**Field robot platform for crop trials**

**Who needs it and why**
- Trial stations measure the same plots many times a season. A tractor is too heavy for that, and walking the beds takes days.
- They need an uncrewed carrier that straddles one crop bed and takes their instruments along it.
- Volume: 10 a year.

**The field it must fit**
- Wheelings are 1.5 m apart, centre to centre, and 250 mm wide. The bed between them is 1.25 m wide.
- Crops stand up to 700 mm tall and must not be touched.
- Slopes reach 15° in any direction, on loose soil.
- Headlands are 2.5 m deep, and it must turn round there.

**What it must do**
- Carry 50 kg of instruments above the crop. Their positions change from trial to trial.
- Drive at 2 km/h or more.
- Run 4 h between charges at an average draw of 350 W. The stations' chargers are 48 V.
- Know its position and heading, even when standing still.
- Leave room for a light roof cover to be added later.

**Limits**
- Mass without instruments: 180 kg at most.
- Size over everything: 1.1 m long, 2.0 m wide, 1.6 m high, for the station's trailer.
- Average ground pressure, loaded: 25 kPa at most.

**Safety**
- Emergency stop to ISO 13850, within reach from either side and by radio.
- Stops within 0.5 m from full speed on the level.
- Must not tip over, also when its supply fails on a slope.
- Its state must be visible from across the field.

**Environment and service**
- Outdoors, in mud, dust and rain. Electrical enclosures to IP54.
- Station staff clean it and change wearing parts with hand tools.

---

**What the field asks of the machine**

At the brief's limits the loaded robot weighs 180 + 50 = 230 kg, or 2,256 N. I take rolling resistance on loose soil as 0.15 of the weight. A 15° climb then needs 2,256 × (0.259 + 0.145) = 911 N from both tracks.

Each wheeling runs from 625 to 875 mm off the centreline. Everything low on the machine must stay inside that strip.

**Tracks, because of the soil**

Four wheels 120 mm wide, each with about 100 mm of contact, would press with 2,256 / (4 × 0.12 × 0.10) = 47 kPa. Two belts 120 mm wide with 498 mm on the ground give 19 kPa.

The tracks also steer by their speed difference, so there is no steering pivot. Turning on the spot sweeps a circle of 2.0 m over the stop buttons. With a soil friction of 0.6, scrubbing and rolling need about 280 N a track, or 22 N m at the sprocket.

**A bridge that doesn't twist**

If one track is held while the other pulls its peak 916 N, that leg tries to pitch. The moment is 916 N × 1.07 m = 980 N m at the span beam. A single central arch would take this as torsion. Two portals 800 mm apart take it as a couple of 1.2 kN.

Each portal has a span beam, a low beam 40 mm below it, paired posts and knee braces. The outer posts are only 40 mm thick across the bed, which leaves the wheeling to the tracks.

The bay is 1,300 mm wide and 950 mm high under the low beams. The braces cut its corners, and at the bed's edge 820 mm remains.

The frame is 6063 T-slot profile. A welded steel frame would need a jig and would fix every instrument's place. At ten a year, sawing, drilling and tapping are enough, and the slots let instruments move. M8 screws in the profile ends are tightened through 7 mm key holes, and steel plates under their heads spread the load on the slot lips.

The instruments hang from two ties. With 250 N in its middle, a 760 mm tie sees 48 N m, or about 8 MPa.

**Where the motor goes**

The inner track plate's bay face stands 678 mm from the centreline and the bed starts at 625. That leaves 53 mm, and the motor alone is 150 mm long, so it can't lie in line with the sprocket. It lies lengthwise inside the belt loop, between plates 120 mm apart, in front of a right-angle gearhead.

The gearhead doesn't carry the sprocket. Belt tension and peak pull can load that shaft with about 2.1 kN, and the gearhead's shaft is rated for 1.5 kN. A 06B chain, 15 to 31 teeth, joins the two and brings the ratio to 16 × 31/15 = 33.1.

- **Speed:** 3,000 / 33.1 = 91 rpm. At 480 mm of belt a turn this is 2.6 km/h.
- **Rated pull:** 36 N m on a 76.4 mm radius gives 471 N a track, 942 N in all, against 911 needed.
- **Peak:** 70 N m at the sprocket is 34 N m at the gearhead, which is rated 40. The chain then pulls 70 / 0.047 = 1,490 N, almost the whole radial rating. If the gears lose less than the assumed 10 %, the driver's current limit must come down.
- **Holding:** the 2 N m motor brake gives 66 N m at each sprocket, or 1,730 N in all. The slope pulls with 584 N.

The chain runs in a milled 6061 case that also seats the shaft's locating bearing. The gearmotor slides 6 mm on the case to take up wear.

**Rollers and belt in mud**

Four road rollers, a top roller and an idler guide each belt. They are turned aluminium spools that straddle its guide lugs. Their sealed bearings sit 5 mm deep behind acetal spacers that form a labyrinth.

The side plates are 6 mm S235, laser cut, with their precise holes drilled and reamed in one jig. The sprocket is wear steel, because its teeth run in soil.

Two M8 screws move the idler from 51 mm behind its working place to 10 mm ahead. Run right back, with the inner plate off, it lets the endless belt come off toward the bay.

**Batteries low, antennas high**

One large cabinet on the bridge would be simpler to wire. But some 41 kg of cabinets, packs and electrics would sit about 620 mm higher. That lifts the loaded centre of mass from an estimated 654 mm to 778 and cuts the lengthwise tipping angle from 21° to 18°.

So each leg carries a cabinet, flush between its posts, with a 48 V 20 Ah pack and the driver for its own track. Two packs of 15 Ah would hold 1,440 Wh when new, 3 % more than the 1,400 needed, and would miss it as they age. The 20 Ah pack has 96 cells of size 26650 and 3.4 Ah. In four blocks of 24 they take 262 × 159 × 106 mm of its 280 × 168 × 124, which leaves room for its case and electronics. The cabinets are folded and TIG-welded 5052 sheet with a gasketed door.

Two satellite antennas 1,560 mm apart give heading at standstill. The gables over them are ASA, which lets the signal through. Four of the ten roof clips hold the gables; the other six and the free slots of the two ridge rails wait for the later cover. A stack light shows the robot's state.

**Stopping without tipping**

Down a 15° slope, with the load hung high and centred along travel, the rear lifts at about 1.07 m/s² of braking. Every commanded stop is therefore a ramp of 0.7 m/s², which takes 0.38 m from full speed. Power and brakes drop 1.5 s after the command. Two stop buttons on opposite corners and the radio stop lie in series on a two-channel safety relay.

If the supply fails, the spring brakes close at once. A tilt sensor therefore limits speed: full to 3°, 0.6 m/s to 5°, 0.4 m/s to 10° and 0.25 m/s to 15°. At 15° the motion can lift the centre of mass by 3.2 mm, and tipping needs 3.6. At 5° full speed would lift it by 27 mm, which is all that tipping needs there; 0.6 m/s lifts it by 18.

These limits hold only for a centred load, and above 5° they keep the robot below 2 km/h. The tracks must therefore stand on more than 498 mm of soil, within the 1.1 m length limit, at some cost in mass and turning effort. How much more has to be worked out for 50 kg at one end of the ties and brakes that close at 2 km/h down 15°, so that the tilt limit can rise to that speed.

**Cables, assembly and service**

The cables between the cabinets run on clips along the rear beams. Three of the left cabinet's four cables enter through its floor, and the two that cross the bridge have drip loops. Each motor lead unplugs above the inner track plate, so the belt can come off.

The bridge is built first and lowered into the two legs. The roof follows. Each track is built on its outer plate, then slides along its bottom rail from the front. Its cabinet and stop station follow it, and the cables come last.

**Check against the brief**

- **Wheelings and bed:** met only when centred. The foot blocks and inner posts stand 650 mm out, 25 mm clear of the bed, and the charge socket is 11 mm clear of the next one. That steering holds this across a 15° slope isn't shown: its error has to be worked out, and above 11 mm the doors' fittings must be sunk, and above 19 mm, where the cabinets' screw heads reach the next bed, the legs must become narrower.
- **Crop 700 mm:** met, 820 at the worst place.
- **Payload 50 kg:** met in the ties, since all of it in the middle of one gives 16 MPa and 6063-T6 yields at about 170; racking of the bolted bridge to be tested.
- **15° slope:** not shown. The pull is 3 % over the need at the full 230 kg, but the soil resistance is assumed and has to be measured. A slower chain ratio can add pull, as the speed has 30 % to spare.
- **Headland:** met, 2.0 m.
- **Speed:** met up to 5° of slope, with 2.6 km/h to 3° and 2.2 from there. Missed above 5°, where the tilt limit allows 1.4 km/h to 10° and 0.9 to 15°.
- **Running time:** met by new packs, with 2 × 48 × 20 = 1,920 Wh against 1,400. At 80 % of their capacity they give 1,536 Wh; how much of that is usable in the cold has to be worked out.
- **48 V chargers:** the socket takes 10 A; whether their end voltage suits LiFePO4 must be asked of the stations.
- **Position and heading:** to be tested.
- **Roof cover:** met, with rails and clips in place.
- **Mass:** still open. The robot as drawn comes to an estimated 155 to 170 kg. At the upper estimate, longer tracks may add 10 kg; whether they stay within that has to be added up, and the first robot must be weighed.
- **Size:** met as drawn, 970 × 1,800 × 1,388 mm; the length is to be checked again with the longer tracks.
- **Ground pressure:** met, 19 kPa as an average. There is no suspension, so a stone can put a whole track's load on one roller.
- **Stopping distance:** 0.38 m by calculation, to be tested. This leaves 0.17 s for the delays of radio, relay and driver, which must be added up.
- **ISO 13850:** a button is within reach from either side, 1,070 mm up. The stop circuit's performance level is to be calculated, and its function to be tested.
- **Tipping:** missed for instruments hung anywhere along the ties, since 50 kg placed 330 mm ahead of the middle tips the robot at about 14.5°. Sideways it takes over 40°, even with all 50 kg on one tie. With the load centred, commanded stops and loss of supply hold by calculation, but loss of supply at 15° only narrowly, with 3.2 mm against 3.6; it is to be tested on the longer tracks.
- **Visible state:** the stack light stands clear above the roof; its brightness in sunlight is to be tested.
- **IP54:** to be tested.
- **Hand-tool service:** met. The belt change needs the inner plate off, and the chain is tightened from the bay. The top roller's outer screw hides behind the bottom rail, so for that roller the track must first slide forward along the rail. Cleaning must do without a water jet, which IP54 doesn't cover.

I have still to draw the longer tracks; the model below has the short ones. They hold up its release: people work beside this robot on slopes.

design.py (build123d, millimetres) builds the pieces and their assembly, and ends with product, the parts list, where each made piece names the folder of its shop programs. Its other words: bodies: what moves as one, the first standing still; joins: how the copies of a body hold; joints: a tree, each at 0 in the pose drawn; stops: copies that meet at the end of a range; couples: gears, screws, belts and cables; rolls: how it runs on the floor; cables: drawn only; order: each copy with the way it comes from, and how far; show: about six seconds of the product at work; along: threaded on before the wire is fixed; carries: the load of its use; yearly: how many are made in a year; spec: the ratings, loads, sizes and flows of such a product; drives: what moves each axis; tools: tool points with their payload; tolerances: datums, sizes and fits that matter, by piece. Part 1 of 3:

FILE: design.py
"""Tracked portal field robot: a T-slot frame that straddles a crop bed on two rubber tracks.

x is the direction of travel, y crosses the bed, z is up. side is -1 for the right leg and +1 for the left one.
"""
import math
from collections import defaultdict

from build123d import *


# ---------------------------------------------------------------- sizes
SIDES = {-1: "right", 1: "left"}
ENDS = (1, -1)
CLEAR = {3: 3.4, 4: 4.5, 5: 5.5, 6: 6.6, 8: 9}  # clearance holes by thread
PITCH = {3: 0.5, 4: 0.7, 5: 0.8, 6: 1, 8: 1.25, 16: 1.5, 22: 1.5}
SHEET, THICK_SHEET, PLATE = 2, 3, 6
BEND_R = 2
EDGE_BREAK, TUMBLED_L = 0.3, 300  # cut edges that a hand meets are brushed back so far; pieces up to that length are tumbled instead

# T-slot profile, 40 series with slot 8
CELL, CORNER_R, CORE_D = 40, 4, 6.8
SLOT_W, SLOT_LIP, SLOT_ROOM, SLOT_FLOOR, SLOT_DEPTH = 8, 4.5, 20, 11, 12.25
PROFILE_WALL, CORNER_VOID = 2.5, 5
KEY_HOLE_D, END_TAP = 7, 20  # each end screw is tightened through a hole in the slot's floor
SLOT_PLATE = (34, 19, 2.5)  # steel, under each screw's head in a slot: it spreads the preload along both lips
HEAD_DEPTH = SLOT_LIP + SLOT_PLATE[2]

# Frame
LENGTH, WIDTH, GROUND_CLEARANCE = 920, 1700, 110
POST_L, INNER_POST_L, SPACER_L = 920, 700, 80
LEG_Y = WIDTH / 2 - CELL / 2
LEG_IN = WIDTH / 2 - CELL
POST_X = LENGTH / 2 - CELL
PORTAL_X = POST_X - CELL / 2
WINDOW_X = POST_X - CELL
RAIL_TOP = GROUND_CLEARANCE + 2 * CELL
EAVE = RAIL_TOP + POST_L
BEAM_Z = EAVE - CELL
INNER_Y = LEG_IN - SPACER_L - CELL
BAY_Y = INNER_Y - CELL
FOOT_TOP = EAVE - 2 * CELL - INNER_POST_L
FOOT_L = LEG_IN - BAY_Y
LOW_BEAM_Z = EAVE - 3.5 * CELL
SPACER_Z, LOW_SPACER_Z = 900, 810  # the left front spacer sits lower than the others
STUB_Y = TIE_Y = 300
GUSSET_LEG, GUSSET_W, GUSSET_T = 38, 36, 4
BRACE_REACH, BRACE_SCREW, BRACE_END, BRACE_W, BRACE_T = 150, 172, 185, 25, 4
PANEL_TOP, PANEL_SCREWS = 328, (-330, -240, 240, 330)

# Roof
RIDGE_Z, RIDGE_X, ROOF_SLOPE = 1211, 80, 14  # underside of the flat top, its half length, the pitch
RIDGE_RAIL_L, RIDGE_RAIL_AT = 1690, 22  # the rail's middle lies so far down the slope
GABLE_W, GABLE_FLANGE, GABLE_SCREWS = 120, 20, (660, 760, 825)
GABLE_T, GABLE_TONGUE = 3, 622  # plastic, through which the antenna sees the sky; it roofs the ridge inward to this y
EAVE_SLOT = 8  # lets the gable grow in the sun
SKY_WINDOW_D, ANTENNA_Y = 70, 780
ROOF_HOLE_D, ROOF_HOLE_X = 20, 360
CLIP_W, CLIP_DROP, CLIP_REACH, CLIP_PITCH = 65, 40, 32, 387
CLIP_SCREW_X = 440
RIDGE_PLATE_Y, LAMP_Y = (520, GABLE_TONGUE - 2), 555
CRADLE_Y, CRADLE_X, CRADLE_SCREWS, CRADLE_FOOT_X = (550, 848), 70, (590, 730), 55
ANTENNA_STUD, ANTENNA_THREAD = (25, 20), (15.875, 2.309, 14)  # lifts the antenna over the cradle's walls; 5/8-11 UNC
ANTENNA_JACK = (-36, 8)  # the TNC jack's angled plug under the antenna
LAMP_D, LAMP_FOOT, LAMP_TIER, LAMP_CAP, LAMP_BAND = 50, 30, 44, 13, 9
LAMP_ROD = 3 * LAMP_TIER + 10  # the cap's M4 tie rod holds the tiers on the foot
LAMP_DUCT = (12, 6)  # for the tiers' leads: distance from the axis, diameter
BUZZER_X = -300
PANEL_HOLE_D, PANEL_NOTCH = 22.3, (3.2, 24.1)  # IEC 60947-5-1 panel hole with its notch

# Stop stations, at hand height on two opposite corners of the frame
STOP_BOX, STOP_PLATE, STOP_SCREW, STOP_GLAND = (68, 68, 53), (100, 68, 3), 42, 22
REAR_STOP_Y, SIDE_STOP_X = -670, 325

# Cabinets. Their pieces have x along travel, y across the height from its middle, z outward from the back wall.
CABINET_X, CABINET_H, CABINET_DEPTH, SHELL_DEPTH = 379, 300, 170, 156
CABINET_Y = WIDTH / 2 - CABINET_DEPTH
CABINET_Z = FOOT_TOP + SHEET + CABINET_H / 2
EAR_H, EAR_X, EAR_SCREW = 256, 422, 90
OPENING_X, OPENING_H = (-320, 346), 244
GASKET_W, GASKET_T, GASKET_MARGIN = 12, 17, 6  # the shut door squeezes it to 12
RIB_X, RIB_H, RIB_FOOT, RIB_WEB = 290, 118, 15, 25  # keep the door flat on its gasket between hinges and locks
CLINCH_D, CLINCH_SHANK, CLINCH_L, CLINCH_TAP = 5.4, 1.3, 11.2, 9  # closed-end M4 nut
DOOR_X, DOOR_FLANGE = 371, 12
HINGE_X, HINGE_DEPTH, HINGE_H, HINGE_SCREW_X = -367, 164, 89, -350
HINGE_DOOR_SCREW, HINGE_FRAME_SCREW = 33, 12
LOCK_X, LOCK_H, CAM_L = 322, 80, 29
LOCK_HOLE = (22.5, 20.1)  # standard cut-out of an M22 quarter-turn lock: diameter, across the flats
SWITCH_X, SWITCH_H, BUTTON_H = -265, 20, 85
STOP_DEPTH = 90  # the gland of the stop station's lead
GLAND_HOLE_D = 16.2  # M16 x 1.5 gland
TOP_GLANDS = [(x, z) for z in (134, 106) for x in (-358, -332, -306, -280)]
FLOOR_GLANDS = [(x, 30) for x in (-350, -315, -280)]
VENT = (315, 30)  # in the floor
WALL_SCREWS = [(-100, 100), (55, 100), (330, 100), (-220, 23), (-220, -100), (55, -100), (330, -100)]
MOUNTING_X, MOUNTING_H, STANDOFF_L = (-305, 340), 230, 10
MOUNTING_FACE = SHEET + STANDOFF_L
STANDOFF_D = {3: 4.2, 6: 8.7}
PACK, PACK_X, STRAP_X, STRAP_W, STRAP_SCREW = (280, 168, 124), 200, (120, 270), 50, 98
PAD, PAD_SQUEEZE = (30, 130, 6), 1.8
STRAP_H = PACK[2] + PAD[2] - PAD_SQUEEZE
# Units on the mounting plate: place, turn, size, distance between their two screws
UNITS = {"Servo driver": ((12, 0), 90, (112, 70, 36), 124),
         "Contactor": ((-85, -85), 0, (48, 40, 58), 60),
         "Fuse holder": ((-85, -25), 0, (76, 36, 30), 88),
         "Converter": ((-85, 55), 0, (60, 50, 28), 72),
         "Computer": ((-210, 72), 0, (110, 76, 42), 122),
         "Satellite receiver": ((-272, -68), 90, (60, 44, 24), 72),
         "Radio receiver": ((-268, 0), 0, (54, 40, 30), 64),
         "Battery isolator": ((5, 93), 0, (72, 36, 44), 84),
         "Tilt sensor": ((-85, 55), 0, (56, 40, 24), 72)}
POWER_UNITS = ("Servo driver", "Contactor", "Fuse holder", "Battery isolator")
CABINET_UNITS = {-1: (*POWER_UNITS, "Converter", "Computer", "Satellite receiver", "Radio receiver"), 1: (*POWER_UNITS, "Tilt sensor")}
UNIT_EAR = 2
BOARD, BOARD_AT, BOARD_SCREWS, BOARD_STANDOFF = (90, 90, 1.6), (-185, -42), (80, 80), 12
BOARD_PLUGS = {"J1": (26, -27), "J2": (12, -27), "J6": (-4, -27), "J8": (-26.5, -27), "J10": (-16, -38),
               "J3": (-26, 27), "J5": (-10, 27), "J7": (3, 27), "J4": (22, 27), "J11": (-22, 38), "J9": (-2, 38), "J12": (14, 38)}

# Tracks. v is measured outward from the belt's middle.
INSIDE = 60  # the side plates' inner faces
TRACK_Y = LEG_IN - PLATE - INSIDE
FORK_IN = INSIDE - PLATE
BELT_W, BELT_PITCH, CARCASS, TREAD, LUG_H = 120, 30, 10, 8, 12
SPROCKET, SPROCKET_TEETH, SPROCKET_T, TOOTH_H = (-310, 128), 16, 10, 8
SPROCKET_R = round(SPROCKET_TEETH * BELT_PITCH / math.tau - CARCASS / 2, 1)
ROLLER_D, ROLLER_W, ROLLER_WAIST, ROLLER_BORE, GROOVE_W = 60, 100, 30, 22, 48
ROLLER_Z = TREAD + CARCASS + ROLLER_D / 2
ROAD_ROLLERS = [(-250 + 120 * k, ROLLER_Z) for k in range(4)]
TOP_ROLLER = (150, 175)
IDLER_D, IDLER_W, IDLER_WAIST, IDLER_BORE = 120, 84, 60, 30
IDLER = (248, TREAD + CARCASS + IDLER_D / 2)  # where a belt of 53 pitches is taut; it is set to 600 N, at which 50 N lift its top run by 10
TENSION = (-51, 10)  # run right back, the idler lets the belt's guide lugs over the wheels while the inner plate is off
BEARINGS = {"6202": (15, 35, 11, 21.4), "6204": (20, 47, 14, 28.6), "6005": (25, 47, 12, 32)}  # bore, outside, width, inner ring
SEAT_PRESS = 0.02  # by so much an aluminium seat is smaller than its bearing, the middle of N6; spacers or washers keep the ring in when it is hot
AXLE_SLIP, END_FLOAT = 0.02, 0.2  # an inner ring slides on its axle, and is so far clear of collar and spacer
BEARING_SINK, LABYRINTH, SPACER_LAP = 5, (0.5, 1), 5  # a spacer plugs the seat and laps the wheel's face, with these gaps: radial, axial
AXLE_TAP, SPIGOT, SPIGOT_HOLE_D = 18, (10.8, 4), 11
DOWEL, DOWEL_SLIP_D = (5, 12), 5.1  # tight in the side plates, sliding in what they carry
LOBE_Z, SCALLOP_Z, INNER_PLATE_TOP, OUTER_PLATE_TOP = 30, 63, 145, 184
PLATE_WINDOWS, PLATE_WINDOW = [(-135, 125), (65, 125)], (46, 16)
UPPER_RAIL_SLOT, LOWER_RAIL_SLOT = RAIL_TOP - CELL / 2, GROUND_CLEARANCE + CELL / 2
MOUNT_SCREWS = [(-110, UPPER_RAIL_SLOT), (90, UPPER_RAIL_SLOT), (-110, LOWER_RAIL_SLOT), (60, LOWER_RAIL_SLOT)]
BULKHEAD_X, BULKHEAD_T, BULKHEAD_Z = -35, 16, (77, 145)
BULKHEAD_SCREWS, BULKHEAD_DOWELS = (86, LOWER_RAIL_SLOT), (99, 117)
RAIL_BORE_D, RAIL_BORE_DEPTH = 14, 13
FORK_SCREWS, FORK_DOWELS = [(112, 130), (142, 72)], [(95, 105), (136, 98)]
FORK_NOSE, FORK_NOSE_H, FORK_SLOT_W, FORK_PLAY = 284, 40, 20.3, 0.3  # the play is at each side of the sliding idler
TENSION_LUG, TENSION_V, TENSION_L, JAM_NUT_H = (10, 20, 25), 70, 100, 4  # a screw outside each fork plate draws the idler's axle forward
FLANGE_BOLTS, FLANGE_TILT, FLANGE_BASE = 71, -15, 8  # two-bolt flange bearing, bore 20

# Drive: motor, 16:1 gearhead, 06B chain. The case's pieces have x along the line from sprocket to pinion.
GEAR_RATIO, PINION_TEETH, WHEEL_TEETH, CHAIN_PITCH, CHAIN_LINKS = 16, 15, 31, 9.525, 50
CHAIN_CENTRES, TAKE_UP = 126.2, (-1, 5)  # the gearmotor slides to take up 2 % of wear
CHAIN_TILT = 3  # the case passes over the rear roller, and the motor plate's upper screw under the belt's guide lugs
CASE_BACK, CASE_BOSS_V, CASE_BOSS_R, CASE_FLOOR, CASE_WALL, CASE_ROOM = 30, 21, 44, 5, 10, (56, 34)
CASE_DEPTH = INSIDE - CASE_BACK
CASE_FRONT = CHAIN_CENTRES + sum(TAKE_UP) / 2
CASE_CORNER = (14, 18, 33)  # the front corners' middles, from the room's front middle, and their radius
CASE_LIP_D, ROLLER_ROOM_R = 41, 32.5
CASE_PLUG, CASE_PLUG_D = (80, 28), 16  # to see the chain's sag and to grease it, from the bay
KEEPERS, KEEPER_TAP, KEEPER_WASHER = [(0, 29), (0, -29)], 8.5, (5.3, 15, 1.2)  # their washers hold the bearing in its seat
MOTOR_PLATE_T, MOTOR_PLATE_R, MOTOR_CLAMP, MOTOR_CLAMP_TAP, CLAMP_KEY_D = 4, 40, 42, 16, 10
GEARHEAD_V = CASE_BACK - MOTOR_PLATE_T
HUB_V, HUB_END, CHAIN_V, CHAIN_TOOTH_T = CASE_BACK + CASE_FLOOR, 56, 44, 5.3
GEARHEAD_A, GEARHEAD_L, GEARHEAD_PILOT, GEARHEAD_BOLTS, OUTPUT_D = 64, 94, 40, 52, 16
MOTOR_V = GEARHEAD_V - GEARHEAD_A / 2
MOTOR_A, MOTOR_L, MOTOR_FLANGE, MOTOR_PILOT, MOTOR_BOLTS, MOTOR_SHAFT = 60, 150, 8, 50, 70, 14
MOTOR_TURN = 45  # its socket looks up and toward the bay, over the inner plate
MOTOR_SOCKET, MOTOR_PLUG = (47, 116, 12), (27, 72)  # M23: off the motor's axis, along it, thread length; the plug's diameter and length
SHAFT_D, JOURNAL_D, SHAFT_PILOT, SHAFT_FLANGE, SHAFT_BOLTS = 25, 20, 30, (58, 12), 44
SHAFT_V, SHAFT_FLOAT = (-90, HUB_END - 0.8), 3  # the case's bearing alone locates the shaft: its shoulder stands clear of the flange unit
END_WASHER = (30, 3)
KEY, KEYWAY_DEPTH, KEYWAY_RUNOUT = (8, 7, 20), 4, 4  # DIN 6885 B 8 x 7 x 20, in a keyway that is open at the end: 93 MPa at 70 N m
PINION_KEY = (5, 5, 25)  # 85 MPa
KEY_V = (HUB_V + HUB_END) / 2
MOTOR_LEAD_D = 10
P_CLIP, P_CLIP_EYE = (-240, 135), (18, 6.5)  # its screw on the inner plate; the eye above it and off the plate


# ---------------------------------------------------------------- modelling helpers
UP_FROM = (Align.CENTER, Align.CENTER, Align.MIN)
DOWN_FROM = (Align.CENTER, Align.CENTER, Align.MAX)


def polar(r, angle, centre=(0, 0)):
    return centre[0] + r * math.cos(math.radians(angle)), centre[1] + r * math.sin(math.radians(angle))


def bolt_circle(d, count=4, start=45, centre=(0, 0)):
    return [polar(d / 2, start + 360 * k / count, centre) for k in range(count)]


def rounded(corners):
    """A flat outline through (x, y, radius) corners."""
    with BuildSketch() as outline:
        Polygon(*[c[:2] for c in corners], align=None)
        for x, y, radius in corners:
            if radius:
                fillet(outline.vertices().sort_by_distance((x, y, 0))[0], radius)
    face = outline.sketch.face()
    return face if face.normal_at().Z > 0 else -face


def folded(points, t=SHEET, radius=BEND_R):
    """The section of a bent sheet whose middle runs through the points."""
    points = [Vector(*p) for p in points]
    ways = [(b - a).normalized() for a, b in zip(points, points[1:])]
    left, right = [], []
    for p, a, b in zip(points, [ways[0], *ways], [*ways, ways[-1]]):
        out = Vector(-a.Y - b.Y, a.X + b.X) * (t / 2 / (1 + a.dot(b)))
        turn = a.cross(b).Z
        radii = (0, 0) if abs(turn) < 1e-9 else (radius, radius + t) if turn > 0 else (radius + t, radius)
        left.append(((p + out).X, (p + out).Y, radii[0]))
        right.append(((p - out).X, (p - out).Y, radii[1]))
    return rounded(right + left[::-1])


def wrap(circles, grow=0.0):
    """The closed line round (x, y, radius) circles, listed anticlockwise; it starts at the first circle's rear."""
    rings = [(x, y, r + grow) for x, y, r in circles]
    normals = []
    for (x0, y0, r0), (x1, y1, r1) in zip(rings, rings[1:] + rings[:1]):
        normals.append(math.degrees(math.atan2(y1 - y0, x1 - x0) - math.acos((r0 - r1) / math.hypot(x1 - x0, y1 - y0))))
    on = lambda ring, angle: Vector(*polar(ring[2], angle, ring))
    arc = lambda ring, a, b: Edge.make_three_point_arc(on(ring, a), on(ring, a + (b - a) % 360 / 2), on(ring, b))
    edges = [arc(rings[0], 180, normals[0])]
    for k, angle in enumerate(normals, 1):
        ring = rings[k % len(rings)]
        edges += [Edge.make_line(on(rings[k - 1], angle), on(ring, angle)), arc(ring, angle, normals[k] if k < len(rings) else 180)]
    return edges


def stations(edges, count):
    """Evenly spaced places along a closed line, x along it and y into the loop."""
    step, found = sum(e.length for e in edges) / count, []
    for k in range(count):
        s = k * step
        for edge in edges:
            if s <= edge.length:
                way = edge.tangent_at(s / edge.length)
                found.append(Location(edge.position_at(s / edge.length), (0, 0, math.degrees(math.atan2(way.Y, way.X)))))
                break
            s -= edge.length
    return found


def turned(profile):
    """A body of revolution about z from (radius, z) corners."""
    with BuildPart() as body:
        with BuildSketch(Plane.XZ):
            Polygon(*profile, align=None)
        revolve(axis=Axis.Z)
    return body.part


def bores(places, d, depth=None, on=Plane.XY):
    """Cutters for holes at (x, y) places of a plane: through all, or to a depth under it."""
    return [on * Pos(x, y, -depth if depth else -500) * Solid.make_cylinder(d / 2, depth or 1000) for x, y in places]


def cut(cutters):
    add(cutters, mode=Mode.SUBTRACT)


def break_edges(sheet, size):
    """Chamfers the cut edges on both faces of the sheet or plate being built; size 0 leaves it as the laser cuts it."""
    if size:
        normals = defaultdict(list)
        for face in sheet.faces():
            for edge in face.edges():
                normals[edge].append(face.normal_at(edge @ 0.5))
        square = [edge for edge, pair in normals.items() if abs(pair[0].dot(pair[-1])) < 0.1]
        chamfer([edge for edge in square if edge.geom_type != GeomType.LINE or round(edge.length) > THICK_SHEET], size)


def panel_hole():
    with BuildSketch() as hole:
        Circle(PANEL_HOLE_D / 2)
        Rectangle(PANEL_NOTCH[1] - PANEL_HOLE_D / 2, PANEL_NOTCH[0], align=(Align.MIN, Align.CENTER))
    return hole.sketch


def tapped(d, start, end):
    return {"male": False, "d": d, "pitch": PITCH[d], "from": list(start), "to": list(end)}


def threaded(d, start, end):
    return {**tapped(d, start, end), "male": True}


# ---------------------------------------------------------------- T-slot profiles
def cores(cells):
    return [CELL * (k - (cells - 1) / 2) for k in range(cells)]


def profile_section(cells):
    """40 x 40 (one cell) or 40 x 80 (two), with slots 8 wide, tappable cores and hollow corners."""
    half_w, half_h = cells * CELL / 2, CELL / 2
    shoulder = SLOT_DEPTH - (SLOT_ROOM - SLOT_FLOOR) / 2
    flank = [(SLOT_W / 2, -1), (SLOT_W / 2, SLOT_LIP), (SLOT_ROOM / 2, SLOT_LIP), (SLOT_ROOM / 2, shoulder), (SLOT_FLOOR / 2, SLOT_DEPTH)]
    mouths = [Location((x, -s * half_h), 90 - 90 * s) for x in cores(cells) for s in ENDS] + [Location((s * half_w, 0), 90 * s) for s in ENDS]
    inset = 2 * (PROFILE_WALL + CORNER_VOID / 2)
    with BuildSketch() as section:
        RectangleRounded(2 * half_w, 2 * half_h, CORNER_R)
        with Locations(*mouths):
            Polygon(*flank, *[(-x, y) for x, y in flank[::-1]], align=None, mode=Mode.SUBTRACT)
        with Locations(*[(x, 0) for x in cores(cells)]):
            Circle(CORE_D / 2, mode=Mode.SUBTRACT)
        with GridLocations(2 * half_w - inset, 2 * half_h - inset, 2, 2):
            Rectangle(CORNER_VOID, CORNER_VOID, mode=Mode.SUBTRACT)
        if cells == 2:
            rim = [(SLOT_DEPTH, -SLOT_FLOOR / 2), (SLOT_DEPTH, SLOT_FLOOR / 2), (shoulder, SLOT_ROOM / 2), (shoulder, half_h - PROFILE_WALL),
                   (-shoulder, half_h - PROFILE_WALL), (-shoulder, SLOT_ROOM / 2)]
            Polygon(*rim, *[(-x, -y) for x, y in rim], align=None, mode=Mode.SUBTRACT)
    return section.sketch.face()


def cut_length(cells, length, taps=(), across=(), along=(), counterbores=()):
    """A row of the cutting list. taps: the tapped ends; across: key holes (x, z) through the 40; along: key holes (z) through the cells."""
    return dict(cells=cells, length=length, taps=taps, across=across, along=along, counterbores=counterbores)


BEAM_SLOTS = [BEAM_Z + c for c in cores(2)]
POST_MID, INNER_MID = RAIL_TOP + POST_L / 2, FOOT_TOP + INNER_POST_L / 2
CUTTING_LIST = {
    "Outer post": cut_length(2, POST_L, (-1,), along=[z - POST_MID for z in BEAM_SLOTS],
                             across=[(-CELL / 2, z - POST_MID) for z in (*[FOOT_TOP - CELL + c for c in cores(2)], LOW_SPACER_Z, SPACER_Z, *BEAM_SLOTS)]),
    "Bottom rail": cut_length(2, LENGTH, along=[e * POST_X + c for e in ENDS for c in cores(2)], counterbores=[(-CELL / 2, BULKHEAD_X)],
                              across=[(z + CELL - RAIL_TOP, x) for x, z in MOUNT_SCREWS]),
    "Top rail": cut_length(2, 2 * WINDOW_X, ENDS),
    "Span beam": cut_length(2, 2 * LEG_IN, ENDS, across=[(CELL / 2, s * TIE_Y) for s in SIDES], along=[s * INNER_Y + c for s in SIDES for c in cores(2)]),
    "Inner post": cut_length(2, INNER_POST_L, ENDS, along=[z - INNER_MID for z in (LOW_BEAM_Z, SPACER_Z, SPACER_Z - CELL, LOW_SPACER_Z, LOW_SPACER_Z - CELL)]),
    "Foot block": cut_length(2, FOOT_L, (1,), along=[INNER_Y - BAY_Y - FOOT_L / 2 + c for c in cores(2)]),
    "Low beam": cut_length(1, 2 * BAY_Y, ENDS),
    "Roof tie": cut_length(1, 2 * WINDOW_X, ENDS),
    "Post spacer": cut_length(1, SPACER_L, ENDS),
    "Beam stub": cut_length(1, CELL),
    "Ridge rail": cut_length(1, RIDGE_RAIL_L),
}


def profile(name):
    """A length of profile along z, about its middle."""
    row = CUTTING_LIST[name]
    with BuildPart() as bar:
        extrude(profile_section(row["cells"]), row["length"] / 2, both=True)
        if row["length"] > TUMBLED_L:
            chamfer(bar.faces().filter_by(Axis.Z).edges(), EDGE_BREAK)
        for end in row["taps"]:
            cut(bores([(x, 0) for x in cores(row["cells"])], 8, END_TAP, Plane((0, 0, end * row["length"] / 2), (1, 0, 0), (0, 0, end))))
        if row["across"]:
            cut(bores(row["across"], KEY_HOLE_D, on=Plane.XZ))
        if row["along"]:
            cut(bores([(0, z) for z in row["along"]], KEY_HOLE_D, on=Plane.YZ))
        for place in row["counterbores"]:  # from both faces, so that one rail serves both legs
            cut(bores([place], CLEAR[8], on=Plane.XZ))
            for start in (CELL / 2, RAIL_BORE_DEPTH - CELL / 2):
                cut(bores([place], RAIL_BORE_D, RAIL_BORE_DEPTH, Plane.XZ.offset(start)))
    return bar.part


def make_outer_post(): return profile("Outer post")
def make_bottom_rail(): return profile("Bottom rail")
def make_top_rail(): return profile("Top rail")
def make_span_beam(): return profile("Span beam")
def make_inner_post(): return profile("Inner post")
def make_foot_block(): return profile("Foot block")
def make_low_beam(): return profile("Low beam")
def make_roof_tie(): return profile("Roof tie")
def make_post_spacer(): return profile("Post spacer")
def make_beam_stub(): return profile("Beam stub")
def make_ridge_rail(): return profile("Ridge rail")


# ---------------------------------------------------------------- sheet pieces of the frame and roof
def make_knee_brace():
    """About the corner that it braces; its feet lie along +x and +y."""
    m = BRACE_T / 2
    with BuildPart() as brace:
        extrude(folded([(BRACE_END, m), (BRACE_REACH, m), (m, BRACE_REACH), (m, BRACE_END)], BRACE_T, 6), BRACE_W / 2, both=True)
        cut(bores([(BRACE_SCREW, 0)], CLEAR[6], on=Plane.XZ) + bores([(BRACE_SCREW, 0)], CLEAR[6], on=Plane.YZ))
    return brace.part


def make_lower_panel(edge=EDGE_BREAK):
    """About the outer top edge of the bottom rail, y outward."""
    m, top = SHEET / 2, PANEL_TOP - RAIL_TOP - SHEET / 2
    with BuildPart() as panel:
        extrude(Plane.YZ * folded([(-32, m), (-m, m), (-m, top), (-12, top)]), CABINET_X - 1, both=True)
        break_edges(panel, edge)
        cut(bores([(x, -CELL / 2) for x in PANEL_SCREWS], CLEAR[6], SHEET, Plane.XY.offset(SHEET)))
    return panel.part


SHELF_SCREW_Y = LEG_IN - SPACER_L / 2


def make_cabinet_shelf(edge=EDGE_BREAK):
    """Lies on both foot blocks of a leg; y outward from the cabinet's back wall."""
    m, screw_y = SHEET / 2, SHELF_SCREW_Y - CABINET_Y
    with BuildPart() as shelf:
        extrude(Plane.YZ * folded([(LEG_IN - CABINET_Y - 2, m), (2 + m, m), (2 + m, -13)]), CABINET_X - 1, both=True)
        with BuildSketch():
            with Locations((0, screw_y)):
                RectangleRounded(2 * PORTAL_X + 36, SPACER_L - 10, 5)
        extrude(amount=SHEET)
        cut(bores([(e * x, y) for x, y in FLOOR_GLANDS for e in ENDS], 28))  # room for the glands
        break_edges(shelf, edge)
        cut(bores([(e * PORTAL_X, screw_y) for e in ENDS], CLEAR[6]))
    return shelf.part


SLOPE_RUN = math.cos(math.radians(ROOF_SLOPE))


def roof_plane(end, ridge=(0, 0)):
    """The underside of one roof slope, for a ridge whose middle is at that (x, z): x down the slope, z out of the roof."""
    s = math.sin(math.radians(ROOF_SLOPE))
    return Plane((ridge[0] + end * RIDGE_X, 0, ridge[1]), (end * SLOPE_RUN, 0, -s), (end * s, 0, SLOPE_RUN))


def down_slope(x):
    return (x - RIDGE_X) / SLOPE_RUN


def roof_section(reach, t=SHEET):
    """A flat top with both slopes, each so long."""
    knee = RIDGE_X + t / 2 * math.tan(math.radians(ROOF_SLOPE / 2))
    eave = roof_plane(1).from_local_coords((reach, 0, t / 2))
    return Plane.XZ * folded([(-eave.X, eave.Z), (-knee, t / 2), (knee, t / 2), (eave.X, eave.Z)], t, t)


def slope_holes(places, d):
    """Through both slopes, at (distance down the slope, y)."""
    return [b for e in ENDS for b in bores([(s, e * y) for s, y in places], d, 3 * SHEET, roof_plane(e).offset(2 * SHEET))]


RIDGE_REACH = RIDGE_RAIL_AT + CELL / 2


def make_gable():
    """About the ridge's underside, on the outer face of its leg; y outward."""
    reach, edge, m, clip_y = down_slope(LENGTH / 2), -GABLE_T, GABLE_T / 2, 2 * CLIP_PITCH - WIDTH / 2
    flange = folded([(edge - 1, m), (m, m), (m, GABLE_T - GABLE_FLANGE)], GABLE_T, GABLE_T)
    relief = GABLE_FLANGE * math.tan(math.radians(ROOF_SLOPE / 2))
    with BuildPart() as gable:
        extrude(Pos(0, edge, 0) * roof_section(reach, GABLE_T), WIDTH / 2 - GABLE_TONGUE + edge, dir=(0, -1, 0))
        extrude(Plane.YZ * flange, RIDGE_X - relief, both=True)
        for end in ENDS:
            slope = roof_plane(end)
            extrude(Plane(slope.from_local_coords((relief, 0, 0)), (0, 1, 0), slope.x_dir * end) * flange, reach - relief, dir=slope.x_dir)
            with BuildSketch(slope):
                with Locations((down_slope(CLIP_SCREW_X), end * clip_y)):
                    SlotOverall(EAVE_SLOT, CLEAR[5])
                with Locations((RIDGE_REACH + reach / 2, -end * (GABLE_W + reach / 2))):
                    RectangleRounded(reach, reach, 4)  # beside the tongue
            extrude(amount=GABLE_T, mode=Mode.SUBTRACT)
        cut(slope_holes([(RIDGE_RAIL_AT, y - WIDTH / 2) for y in GABLE_SCREWS], CLEAR[6]))
        cut(slope_holes([(down_slope(ROOF_HOLE_X), clip_y)], ROOF_HOLE_D))
        cut(bores([(0, ANTENNA_Y - WIDTH / 2)], SKY_WINDOW_D))
    return gable.part


RIDGE_PLATE_SCREW = sum(RIDGE_PLATE_Y) / 2


def make_ridge_plate():
    """About the ridge's underside, at the lamp's hole; y outward."""
    with BuildPart() as plate:
        extrude(Pos(0, RIDGE_PLATE_Y[0] - LAMP_Y, 0) * roof_section(RIDGE_REACH), RIDGE_PLATE_Y[1] - RIDGE_PLATE_Y[0], dir=(0, 1, 0))
        cut(slope_holes([(RIDGE_RAIL_AT, RIDGE_PLATE_SCREW - LAMP_Y)], CLEAR[6]))
        extrude(Rot(0, 0, 180) * panel_hole(), SHEET, mode=Mode.SUBTRACT)
    return plate.part


def make_roof_cradle(edge=EDGE_BREAK):
    """Stands on the top rail, carries both ridge rails and an antenna; about the antenna's screw, y outward."""
    rise, m = RIDGE_Z - EAVE, SHEET / 2
    tip = roof_plane(1).from_local_coords((RIDGE_RAIL_AT + 14, 0, -CELL - m))
    knee = tip.Z + (tip.X - CRADLE_X) * math.tan(math.radians(ROOF_SLOPE))
    half = [(CRADLE_X, m), (CRADLE_X, rise + knee), (tip.X, rise + tip.Z)]
    with BuildPart() as cradle:
        extrude(Plane.XZ.offset(ANTENNA_Y - CRADLE_Y[0]) * folded([(-x, z) for x, z in half[::-1]] + half), CRADLE_Y[1] - CRADLE_Y[0], dir=(0, 1, 0))
        with BuildSketch(Plane.YZ):
            with Locations((5, 31)):
                RectangleRounded(44, 38, 8)
        extrude(amount=CRADLE_X + SHEET, both=True, mode=Mode.SUBTRACT)
        break_edges(cradle, edge)
        for end in ENDS:
            cut(bores([(RIDGE_RAIL_AT, end * (y - ANTENNA_Y)) for y in CRADLE_SCREWS], CLEAR[6], 2 * SHEET, roof_plane(end, (0, rise)).offset(m - CELL)))
        cut(bores([(e * CRADLE_FOOT_X, LEG_Y - ANTENNA_Y) for e in ENDS], CLEAR[6], SHEET, Plane.XY.offset(SHEET)))
        cut(bores([(0, 0)], CLEAR[8]))
    return cradle.part


CLIP_X = PORTAL_X + CELL / 2
CLIP_SLOPE = roof_plane(1, (-CLIP_X, RIDGE_Z - EAVE))


def make_roof_clip():
    """About the outer top edge of the span beam; its flange lies in the roof's slope."""
    m = SHEET / 2
    tip = CLIP_SLOPE.from_local_coords((down_slope(CLIP_X + CLIP_REACH), 0, -m))
    knee = tip.Z + (tip.X - m) * math.tan(math.radians(ROOF_SLOPE))
    with BuildPart() as clip:
        extrude(Plane.XZ * folded([(m, -CLIP_DROP), (m, knee), (tip.X, tip.Z)]), CLIP_W / 2, both=True)
        fillet(clip.edges().filter_by(Axis.X).group_by(Axis.Z)[0], 8)
        cut(bores([(y, -CELL / 2) for y in cores(2)], CLEAR[6], on=Plane.YZ))
        cut(bores([(down_slope(CLIP_SCREW_X), 0)], CLEAR[5], SHEET, CLIP_SLOPE))
    return clip.part


# ---------------------------------------------------------------- cabinets
def cabinet_shell(side, edge):
    """Top, back wall and floor in one sheet. The left cabinet's y points down."""
    m, y = SHEET / 2, CABINET_H / 2 - SHEET / 2
    with BuildPart() as shell:
        extrude(Plane.YZ * folded([(y, SHELL_DEPTH), (y, m), (-y, m), (-y, SHELL_DEPTH)]), CABINET_X - SHEET, both=True)
        break_edges(shell, edge)
        cut(bores([(x, -side * h) for x, h in WALL_SCREWS], CLEAR[6]))
        cut(bores(TOP_GLANDS if side < 0 else FLOOR_GLANDS, GLAND_HOLE_D, SHEET, Plane.XZ.offset(SHEET - CABINET_H / 2)))
        cut(bores([VENT], GLAND_HOLE_D, SHEET, Plane.XZ.offset(CABINET_H / 2 if side < 0 else SHEET - CABINET_H / 2)))
    return shell.part


def make_right_cabinet_shell(edge=EDGE_BREAK): return cabinet_shell(-1, edge)
def make_left_cabinet_shell(edge=EDGE_BREAK): return cabinet_shell(1, edge)


def end_wall(gland, edge):
    """The wall with the ear that lies on the outer post."""
    x, ear = CABINET_X - SHEET / 2, CABINET_DEPTH + SHEET / 2
    with BuildPart() as wall:
        extrude(Plane.XZ * folded([(x, SHELL_DEPTH), (x, ear), (EAR_X, ear)]), EAR_H / 2, both=True)
        fillet(wall.edges().filter_by(Axis.Z).group_by(Axis.X)[-1], 10)
        y, corner = CABINET_H / 2, BEND_R + SHEET
        extrude(Plane.YZ.offset(x) * rounded([(-y, 0, corner), (y, 0, corner), (y, SHELL_DEPTH, 0), (-y, SHELL_DEPTH, 0)]), SHEET / 2, both=True)
        break_edges(wall, edge)
        cut(bores([(PORTAL_X, e * EAR_SCREW) for e in ENDS], CLEAR[6]))
        if gland:
            cut(bores([(0, STOP_DEPTH)], GLAND_HOLE_D, on=Plane.YZ))
    return wall.part


def make_front_wall(edge=EDGE_BREAK): return end_wall(False, edge)
def make_rear_wall(edge=EDGE_BREAK): return end_wall(True, edge)


def opening(grow):
    with BuildSketch() as outline:
        with Locations((sum(OPENING_X) / 2, 0)):
            RectangleRounded(OPENING_X[1] - OPENING_X[0] + 2 * grow, OPENING_H + 2 * grow, 6 + grow)
    return outline.sketch


FRAME_HINGE_SCREWS = [(HINGE_SCREW_X, e * HINGE_H + k * HINGE_FRAME_SCREW) for e in ENDS for k in ENDS]
DOOR_HINGE_SCREWS = [(HINGE_SCREW_X, e * HINGE_H + k * HINGE_DOOR_SCREW) for e in ENDS for k in ENDS]


def make_door_frame(edge=EDGE_BREAK):
    with BuildPart() as frame:
        Box(2 * (CABINET_X - SHEET), CABINET_H - 2 * SHEET, THICK_SHEET, align=UP_FROM)
        extrude(opening(0), THICK_SHEET, mode=Mode.SUBTRACT)
        break_edges(frame, edge)
        cut(bores(FRAME_HINGE_SCREWS, CLINCH_D))
    return frame.part


def make_door_gasket():  # at its free thickness
    with BuildPart() as gasket:
        extrude(opening(GASKET_MARGIN + GASKET_W), GASKET_T)
        extrude(opening(GASKET_MARGIN), GASKET_T, mode=Mode.SUBTRACT)
    return gasket.part


def double_d(d, flats):
    with BuildSketch() as outline:
        Circle(d / 2)
        Rectangle(flats, d + 1, mode=Mode.INTERSECT)
    return outline.sketch


def door(side, edge):
    y, face = CABINET_H / 2 - SHEET / 2, CABINET_DEPTH - SHEET / 2
    back = CABINET_DEPTH - DOOR_FLANGE
    with BuildPart() as leaf:
        extrude(Plane.YZ * folded([(y, back), (y, face), (-y, face), (-y, back)]), DOOR_X, both=True)
        break_edges(leaf, edge)
        with BuildSketch(Plane.XY.offset(CABINET_DEPTH)):
            with Locations(*[(LOCK_X, e * LOCK_H) for e in ENDS]):
                add(double_d(*LOCK_HOLE))
            with Locations(*[(SWITCH_X, -side * h) for h in (SWITCH_H, BUTTON_H)]):
                add(panel_hole())
        extrude(amount=-SHEET, mode=Mode.SUBTRACT)
        cut(bores(DOOR_HINGE_SCREWS, CLEAR[4]))
    return leaf.part


def make_right_door(edge=EDGE_BREAK): return door(-1, edge)
def make_left_door(edge=EDGE_BREAK): return door(1, edge)


def make_door_rib():  # z = 0 is the door's inner face
    m = SHEET / 2
    with BuildPart() as rib:
        extrude(Plane.YZ * folded([(RIB_H - RIB_FOOT, -m), (RIB_H - m, -m), (RIB_H - m, -RIB_WEB)]), RIB_X, both=True)
    return rib.part


def unit_screws(name):
    centre, turn, _, span = UNITS[name]
    return bolt_circle(span, 2, turn, centre)


UNIT_SCREWS = sorted({p for name in UNITS for p in unit_screws(name)})
BOARD_HOLES = [(i * BOARD_SCREWS[0] / 2, j * BOARD_SCREWS[1] / 2) for i in ENDS for j in ENDS]
BOARD_POSTS = [(BOARD_AT[0] + x, BOARD_AT[1] + y) for x, y in BOARD_HOLES]
STRAP_SCREWS = [(x, e * STRAP_SCREW) for x in STRAP_X for e in ENDS]


def make_mounting_plate():  # one drilling pattern for both cabinets
    with BuildPart() as plate:
        with BuildSketch():
            with Locations((sum(MOUNTING_X) / 2, 0)):
                RectangleRounded(MOUNTING_X[1] - MOUNTING_X[0], MOUNTING_H, 5)
        extrude(amount=PLATE / 2, both=True)
        cut(bores(WALL_SCREWS, STANDOFF_D[6]) + bores(BOARD_POSTS, STANDOFF_D[3]))
        cut(bores(UNIT_SCREWS, 4) + bores(STRAP_SCREWS, 5))
    return plate.part


def make_pack_strap():
    m = THICK_SHEET / 2
    half = [(PACK[1] / 2 + m, STRAP_H + m), (PACK[1] / 2 + m, m), (STRAP_SCREW + 10, m)]
    with BuildPart() as strap:
        extrude(Plane.YZ * folded([(-a, b) for a, b in half[::-1]] + half, THICK_SHEET, 4), STRAP_W / 2, both=True)
        cut(bores([(0, e * STRAP_SCREW) for e in ENDS], CLEAR[5]))
    return strap.part


def make_pack_pad():  # at its free thickness
    with BuildPart() as pad:
        with BuildSketch():
            RectangleRounded(*PAD[:2], 5)
        extrude(amount=PAD[2])
    return pad.part


def make_signal_board():
    with BuildPart() as board:
        Box(*BOARD, align=UP_FROM)
        cut(bores(BOARD_HOLES, 3.2))
    return board.part


# ---------------------------------------------------------------- track frame
def scallops():
    """The lower edge of a side plate: a lobe at each road roller, an arch between them."""
    xs = [x for x, _ in ROAD_ROLLERS]
    edge = [c for a, b in zip(xs, xs[1:]) for c in ((a, LOBE_Z, 20), ((a + b) / 2, SCALLOP_Z, 80))]
    return [*edge, (xs[-1], LOBE_Z, 20), (174, 57, 6)]


def from_case(places):
    """Where places of the chain case lie on the side plates."""
    return [polar(y, CHAIN_TILT + 90, polar(x, CHAIN_TILT, SPROCKET)) for x, y in places]


PINION, = from_case([(CHAIN_CENTRES, 0)])
FLANGE_SCREWS = bolt_circle(FLANGE_BOLTS, 2, FLANGE_TILT, SPROCKET)
PLATE_HOLES = [ROAD_ROLLERS[-1], *[(BULKHEAD_X, z) for z in BULKHEAD_SCREWS]]
CASE_RIM = CASE_ROOM[0] + CASE_WALL / 2
CASE_SCREWS = [(x, s * y) for x, y in (polar(CASE_RIM, 145), polar(CASE_RIM, 95), (CASE_PLUG[0], 50), (CASE_FRONT + 32, 38)) for s in ENDS]
CASE_DOWELS = [(-CASE_RIM, 0), (CASE_FRONT + 40.5, 0)]
CASE_PLUGS = [(CASE_PLUG[0], s * CASE_PLUG[1]) for s in ENDS]
MOTOR_CLAMPS = [(CASE_FRONT, s * MOTOR_CLAMP) for s in ENDS]
OUTER_DOWELS = [*FORK_DOWELS, *[(BULKHEAD_X, z) for z in BULKHEAD_DOWELS], *from_case(CASE_DOWELS)]


def make_inner_track_plate(edge=EDGE_BREAK):
    """x along travel, y up from the soil."""
    nose = [(-275, INNER_PLATE_TOP, 30), (-312, 162, 25), (-372, 146, 12)]
    with BuildPart() as plate:
        with BuildSketch():
            add(rounded([*scallops(), (124, INNER_PLATE_TOP, 6), *nose]))
            with Locations(*PLATE_WINDOWS):
                SlotOverall(*PLATE_WINDOW, mode=Mode.SUBTRACT)
        extrude(amount=PLATE / 2, both=True)
        break_edges(plate, edge)
        cut(bores(PLATE_HOLES + FLANGE_SCREWS, CLEAR[8]) + bores(ROAD_ROLLERS[:-1], SPIGOT_HOLE_D) + bores([SPROCKET], SHAFT_D + 7))
        cut(bores(FORK_SCREWS, 6) + bores(FORK_DOWELS, DOWEL[0]) + bores([P_CLIP], 5))
        cut(bores(from_case(MOTOR_CLAMPS[1:]), CLAMP_KEY_D))  # for the key of the motor plate's lower screw
    return plate.part


def make_outer_track_plate(edge=EDGE_BREAK):
    """Rises behind the bottom rail and closes the chain case."""
    r = CASE_ROOM[0] + CASE_WALL
    rear, top = SPROCKET[0] - r - 2, SPROCKET[1] + r + 3
    lid = [(-110, OUTER_PLATE_TOP, 10), (-130, top, 10), (rear, top, r), (rear, 82, r)]
    with BuildPart() as plate:
        extrude(rounded([*scallops(), (112, OUTER_PLATE_TOP, 6), *lid]), PLATE / 2, both=True)
        break_edges(plate, edge)
        cut(bores(PLATE_HOLES, CLEAR[8]) + bores(ROAD_ROLLERS[:-1], SPIGOT_HOLE_D) + bores(OUTER_DOWELS, DOWEL[0]))
        cut(bores(MOUNT_SCREWS, 8) + bores(FORK_SCREWS, 6) + bores(from_case(CASE_SCREWS), 5))
    return plate.part


FORK_SPIGOTS = [ROAD_ROLLERS[-1], TOP_ROLLER]
LUG_X = FORK_NOSE - TENSION_LUG[0]


def make_fork_plate():
    """Carries the top roller, and the idler in a slot."""
    low, high = (IDLER[1] + s * FORK_NOSE_H / 2 for s in (-1, 1))
    with BuildPart() as fork:
        with BuildSketch():
            add(rounded([(68, 62, 6), (ROAD_ROLLERS[-1][0], LOBE_Z, 20), (174, low, 20), (FORK_NOSE, low, 8), (FORK_NOSE, high, 8), (148, 198, 13), (98, 146, 10), (68, 100, 10)]))
            with Locations((IDLER[0] + sum(TENSION) / 2, IDLER[1])):
                SlotOverall(TENSION[1] - TENSION[0] + BEARINGS["6204"][0], FORK_SLOT_W, mode=Mode.SUBTRACT)
            with Locations((166, 116)):
                SlotOverall(50, 14, rotation=-60, mode=Mode.SUBTRACT)
            with Locations((FORK_NOSE, IDLER[1])):
                Rectangle(2 * TENSION_LUG[0], TENSION_LUG[1] + 0.4, mode=Mode.SUBTRACT)
        extrude(amount=PLATE / 2, both=True)
        cut(bores(FORK_SPIGOTS, SPIGOT_HOLE_D) + bores(FORK_SCREWS, CLEAR[6]) + bores(FORK_DOWELS, DOWEL_SLIP_D))
    return fork.part


def make_tension_lug():  # flat bar, welded into the notch in a fork plate's nose; z = 0 is that plate's inner face
    with BuildPart() as lug:
        Box(*TENSION_LUG, align=(Align.MIN, Align.CENTER, Align.MIN))
        cut(bores([(0, TENSION_V - FORK_IN)], CLEAR[8], on=Plane.YZ))
    return lug.part


BULKHEAD_TAP, DOWEL_DEPTH = 14, DOWEL[1] - PLATE + 2
MOTOR_NOTCH, MOTOR_NOTCH_V = MOTOR_A + 10, MOTOR_V + 3  # wider outward, where the bulkhead goes onto its dowels


def make_bulkhead():  # x is v, y is up from the soil
    low, top = BULKHEAD_Z
    with BuildPart() as bulkhead:
        with BuildSketch():
            with Locations((0, (low + top) / 2)):
                Rectangle(2 * INSIDE, top - low)
            with Locations((MOTOR_NOTCH_V, round(PINION[1]) + MOTOR_NOTCH / 2)):
                SlotCenterToCenter(MOTOR_NOTCH, MOTOR_NOTCH, rotation=90, mode=Mode.SUBTRACT)
        extrude(amount=BULKHEAD_T / 2, both=True)
        for start in (INSIDE, BULKHEAD_TAP - INSIDE):
            cut(bores([(z, 0) for z in BULKHEAD_SCREWS], 8, BULKHEAD_TAP, Plane.YZ.offset(start)))
        cut(bores([(z, 0) for z in BULKHEAD_DOWELS], DOWEL_SLIP_D, DOWEL_DEPTH, Plane.YZ.offset(INSIDE)))
    return bulkhead.part


def bearing_seat(code):
    return BEARINGS[code][1] - SEAT_PRESS, BEARINGS[code][2]


def seat_floor(width, bearing):
    """From the middle of a wheel."""
    return width / 2 - BEARING_SINK - BEARINGS[bearing][2]


def spool_profile(d, width, waist, bore, bearing):
    """Half of a wheel that straddles the belt's guide lugs, with a bearing seat in its end."""
    seat, floor, end, groove = bearing_seat(bearing)[0], seat_floor(width, bearing), width / 2, GROOVE_W / 2
    return [(waist / 2, groove), (d / 2, groove), (d / 2, end - 1), (d / 2 - 1, end), (seat / 2 + 0.5, end), (seat / 2, end - 0.5), (seat / 2, floor), (bore / 2, floor)]


def both_ends(half):
    return half + [(r, -z) for r, z in half[::-1]]


ROLLER = (ROLLER_D, ROLLER_W, ROLLER_WAIST, ROLLER_BORE, "6202")
IDLER_WHEEL = (IDLER_D, IDLER_W, IDLER_WAIST, IDLER_BORE, "6204")


def make_roller(): return turned(both_ends(spool_profile(*ROLLER)))
def make_idler(): return turned(both_ends(spool_profile(*IDLER_WHEEL)))


# half the width between its plates, the wheel that runs on it, collar diameter
AXLES = {"Roller axle": (INSIDE, ROLLER, 18), "Fork axle": (FORK_IN, ROLLER, 18), "Idler axle": (FORK_IN - FORK_PLAY, IDLER_WHEEL, 24)}
IDLER_AXLE_END = TENSION_V + 8


def axle_profile(name):
    """A roller's axle ends in a spigot; the idler's goes through the fork plates."""
    half, (_, width, _, _, bearing), collar = AXLES[name]
    shoulder, r = seat_floor(width, bearing) - END_FLOAT, (BEARINGS[bearing][0] - AXLE_SLIP) / 2
    steps = [(r, IDLER_AXLE_END)] if name == "Idler axle" else [(r, half), (SPIGOT[0] / 2, half + SPIGOT[1])]
    outline, z = [(collar / 2, shoulder)], shoulder
    for r, end in steps:
        outline += [(r, z), (r, end - 0.5), (r - 0.5, end)]
        z = end
    return [*outline, (0, z)]


def roller_axle(name):
    end = axle_profile(name)[-1][1]
    with BuildPart() as axle:
        add(turned(both_ends(axle_profile(name))))
        for start in (end, AXLE_TAP - end):
            cut(bores([(0, 0)], 8, AXLE_TAP, Plane.XY.offset(start)))
    return axle.part


def make_roller_axle(): return roller_axle("Roller axle")
def make_fork_axle(): return roller_axle("Fork axle")


def make_idler_axle():
    with BuildPart() as axle:
        add(turned(both_ends(axle_profile("Idler axle"))))
        cut(bores([(0, e * TENSION_V) for e in ENDS], 8, on=Plane.YZ))
    return axle.part


def spacer_profile(axle_name):
    """From the bearing outward: a nose for its inner ring, a plug in its seat, and a flange that fills the gap to the plate"""
    half, (_, width, _, _, bearing), collar = AXLES[axle_name]
    bore, outside = (size / 2 for size in BEARINGS[bearing][:2])
    nose, plug, flange = collar / 2 + 1, outside - LABYRINTH[0], outside + SPACER_LAP
    tip, face, lap = width / 2 - BEARING_SINK + END_FLOAT, width / 2 - BEARING_SINK + LABYRINTH[1], width / 2 + LABYRINTH[1]
    return [(bore + 0.05, tip), (nose, tip), (nose, face), (plug, face), (plug, lap), (flange, lap), (flange, half), (bore + 0.05, half)]


def make_roller_spacer(): return turned(spacer_profile("Roller axle"))
def make_fork_spacer(): return turned(spacer_profile("Fork axle"))
def make_idler_spacer(): return turned(spacer_profile("Idler axle"))


# ---------------------------------------------------------------- track drive
SHAFT_SCREWS = bolt_circle(SHAFT_BOLTS, 6, 0)
SPROCKET_SCREWS = bolt_circle(SHAFT_BOLTS, 6, CHAIN_TILT)

def make_sprocket():  # its teeth run in the belt's windows
    root, tip = SPROCKET_R, SPROCKET_R + TOOTH_H
    with BuildPart() as sprocket:
        with BuildSketch():
            Circle(root)
            with PolarLocations(0, SPROCKET_TEETH):
                add(rounded([(root - 2, -6.6, 0), (tip, -3.6, 2), (tip, 3.6, 2), (root - 2, 6.6, 0)]))
        extrude(amount=SPROCKET_T / 2, both=True)
        cut(bores([(0, 0)], SHAFT_PILOT + 0.3) + bores(SPROCKET_SCREWS, CLEAR[8]))
        cut(bores(bolt_circle(96, 8, 0), 22))  # mud holes
    return sprocket.part


SHAFT_SEAT_V = HUB_V - BEARINGS["6005"][2]


def shaft_profile():
    """(radius, v) from the bay end to the chain end."""
    (start, end), journal, body, pilot = SHAFT_V, JOURNAL_D / 2, SHAFT_D / 2, SHAFT_PILOT / 2
    shoulder, disc, flange = SHAFT_FLOAT - INSIDE - PLATE, SPROCKET_T / 2, SHAFT_FLANGE[0] / 2
    return [(0, start), (journal - 1, start), (journal, start + 1), (journal, shoulder), (body, shoulder), (body, -disc - 1), (pilot - 1, -disc - 1), (pilot, -disc),
            (pilot, disc), (flange, disc), (flange, disc + SHAFT_FLANGE[1]), (pilot, disc + SHAFT_FLANGE[1]), (pilot, SHAFT_SEAT_V), (body, SHAFT_SEAT_V),
            (body, end - 0.5), (body - 0.5, end), (0, end)]


SHAFT_TAP = 16


def make_drive_shaft():  # z is v
    with BuildPart() as shaft:
        add(turned(shaft_profile()))
        cut(bores(SHAFT_SCREWS, 8) + bores([(0, 0)], 6, SHAFT_TAP, Plane.XY.offset(SHAFT_V[1])))
        with BuildSketch(Plane.YZ.offset(SHAFT_D / 2)):
            with Locations((0, KEY_V + KEYWAY_RUNOUT / 2)):
                SlotCenterToCenter(KEY[2] + KEYWAY_RUNOUT, KEY[0], rotation=90)
        extrude(amount=-KEYWAY_DEPTH, mode=Mode.SUBTRACT)
    return shaft.part


CASE_CIRCLES = [(0, 0, CASE_ROOM[0]), (CASE_FRONT, 0, CASE_ROOM[1])]
CASE_HULL = [(0, 0, CASE_ROOM[0] + CASE_WALL), *[(CASE_FRONT + CASE_CORNER[0], s * CASE_CORNER[1], CASE_CORNER[2]) for s in (-1, 1)]]
REAR_ROLLER = Vector(ROAD_ROLLERS[0][0] - SPROCKET[0], ROLLER_Z - SPROCKET[1]).rotate(Axis.Z, -CHAIN_TILT)


def case_outline():
    """Alike above and below its centre line, so that one case serves both tracks; it is hollowed where the rear roller passes."""
    with BuildSketch() as outline:
        add(Face(Wire(wrap(CASE_HULL))))
        with Locations(*[(REAR_ROLLER.X, s * REAR_ROLLER.Y) for s in ENDS]):
            Circle(ROLLER_ROOM_R, mode=Mode.SUBTRACT)
    return outline.sketch.face()


def make_chain_case():  # about the drive shaft, z from its back toward the outer plate
    seat, seat_w = bearing_seat("6005")
    with BuildPart() as case:
        extrude(case_outline(), CASE_DEPTH, dir=(0, 0, 1))
        Cylinder(CASE_BOSS_R, CASE_BACK - CASE_BOSS_V, align=DOWN_FROM)
        extrude(Pos(0, 0, CASE_FLOOR) * Face(Wire(wrap(CASE_CIRCLES))), CASE_DEPTH, dir=(0, 0, 1), mode=Mode.SUBTRACT)
        cut(bores([(0, 0)], seat, seat_w, Plane.XY.offset(CASE_FLOOR)))
        cut(bores([(0, 0)], CASE_LIP_D) + bores([(CASE_FRONT, 0)], 2 * CASE_ROOM[1]))
        chamfer(case.edges().filter_by(GeomType.CIRCLE).filter_by(lambda e: abs(e.radius - seat / 2) < 0.01).sort_by(Axis.Z)[-1], 0.5)
        cut(bores(CASE_SCREWS, CLEAR[5]) + bores(CASE_DOWELS, DOWEL_SLIP_D, DOWEL_DEPTH, Plane.XY.offset(CASE_DEPTH)))
        cut(bores(KEEPERS, 5, KEEPER_TAP, Plane.XY.offset(CASE_FLOOR)) + bores(CASE_PLUGS, CASE_PLUG_D))
        cut(bores(MOTOR_CLAMPS, 8, MOTOR_CLAMP_TAP, Plane.XY.offset(MOTOR_CLAMP_TAP)))
    return case.part


def make_motor_plate():  # carries the gearhead and slides on the case's back; about the pinion, y up
    travel = TAKE_UP[1] - TAKE_UP[0]
    with BuildPart() as plate:
        with BuildSketch():
            Circle(MOTOR_PLATE_R)
            RectangleRounded(travel + 20, 2 * MOTOR_CLAMP + 18, 8)
            with GridLocations(1, 2 * MOTOR_CLAMP, 1, 2):
                SlotCenterToCenter(travel, CLEAR[8], mode=Mode.SUBTRACT)
        extrude(amount=MOTOR_PLATE_T / 2, both=True)
        cut(bores([(0, 0)], GEARHEAD_PILOT + 0.2) + bores(bolt_circle(GEARHEAD_BOLTS, start=45 - CHAIN_TILT), CLEAR[5]))
    return plate.part


# ---------------------------------------------------------------- bought units, by their outsides
BELT_WHEELS = [(*SPROCKET, SPROCKET_R), (*ROAD_ROLLERS[0], ROLLER_D / 2), (*IDLER, IDLER_D / 2), (*TOP_ROLLER, ROLLER_D / 2)]
BELT_LINKS = round(sum(e.length for e in wrap(BELT_WHEELS, CARCASS / 2)) / BELT_PITCH)


def band(circles, inner, outer):
    return Face(Wire(wrap(circles, outer)), [Wire(wrap(circles, inner))])


def make_track_belt():
    """Endless rubber track with cross bars, two rows of guide lugs and a window at each pitch."""
    places, m = stations(wrap(BELT_WHEELS, CARCASS / 2), 2 * BELT_LINKS), CARCASS / 2
    with BuildPart() as belt:
        extrude(band(BELT_WHEELS, 0, CARCASS), BELT_W / 2, both=True)
        with BuildSketch():
            with Locations(*places[1::2]):
                Polygon((-4.5, -m - TREAD), (4.5, -m - TREAD), (7.5, 2 - m), (-7.5, 2 - m), align=None)
        extrude(amount=BELT_W / 2, both=True)
        for v in (-21, 9):
            with BuildSketch(Plane.XY.offset(v)):
                with Locations(*places[1::2]):
                    Polygon((-7, m - 2), (7, m - 2), (2.5, m + LUG_H), (-2.5, m + LUG_H), align=None)
            extrude(amount=12)
        with BuildSketch():
            with Locations(*places[::2]):
                Rectangle(14, CARCASS + 4)
        extrude(amount=7, both=True, mode=Mode.SUBTRACT)
    return belt.part


def chain_radius(teeth):
    return CHAIN_PITCH / 2 / math.sin(math.pi / teeth)


def make_chain():  # 06B-1, about the drive shaft
    wheels = [(0, 0, chain_radius(WHEEL_TEETH)), (CHAIN_CENTRES, 0, chain_radius(PINION_TEETH))]
    with BuildPart() as chain:
        for v in (-5.5, 2.9):
            extrude(Pos(0, 0, v) * band(wheels, -4.1, 4.1), 2.6, dir=(0, 0, 1))
        with Locations(*stations(wrap(wheels), CHAIN_LINKS)):
            Cylinder(6.35 / 2, 6)
            Cylinder(3.28 / 2, 13.2)
    return chain.part


def chain_wheel(teeth, bore, hub, start, keyway, gap_at):
    """06B chain wheel with a hub on both sides, a finished bore and a DIN 6885 keyway (width, depth); z is v."""
    r, nose = chain_radius(teeth), BEARINGS["6005"][3] / 2 - 0.5
    with BuildPart() as wheel:
        with BuildSketch(Plane.XY.offset(CHAIN_V)):
            Circle(r + 2.2)
            with PolarLocations(r, teeth, gap_at):
                Circle(3.45, mode=Mode.SUBTRACT)
                Polygon((-1.2, -3.2), (3, -4.6), (3, 4.6), (-1.2, 3.2), align=None, mode=Mode.SUBTRACT)
        extrude(amount=CHAIN_TOOTH_T / 2, both=True)
        add(turned([(0, start), (nose, start), (hub / 2, start + 1), (hub / 2, HUB_END), (0, HUB_END)]))
        cut(bores([(0, 0)], bore))
        Box(bore / 2 + keyway[1], keyway[0], 4 * HUB_END, align=(Align.MIN, Align.CENTER, Align.CENTER), mode=Mode.SUBTRACT)
    return wheel.part


def make_chain_wheel(): return chain_wheel(WHEEL_TEETH, SHAFT_D, 42, HUB_V, (KEY[0], 3.3), 180)
def make_chain_pinion(): return chain_wheel(PINION_TEETH, OUTPUT_D, 34, CASE_BACK, (PINION_KEY[0], 2.3), 0)


def make_key():
    with BuildPart() as key:
        Box(KEY[1], KEY[0], KEY[2], align=(Align.MIN, Align.CENTER, Align.CENTER))
    return key.part


def make_shaft_washer():  # countersunk for ISO 10642 M6
    (d, t), head = END_WASHER, 1.12 * 6
    return turned([(head - t, 0), (d / 2, 0), (d / 2, t), (head, t)])


def make_case_plug():
    return socketed(turned([(0, -CASE_FLOOR - 1), (CASE_PLUG_D / 2, -CASE_FLOOR - 1), (CASE_PLUG_D / 2, 0), (10.5, 0), (10.5, 4), (0, 4)]), 8, 4)


GEARHEAD_FLANGE = Plane.YZ.offset(GEARHEAD_L)
OUTPUT_END = SHAFT_V[1] - MOTOR_V
MOTOR_SCREWS = bolt_circle(MOTOR_BOLTS, start=45 + MOTOR_TURN)
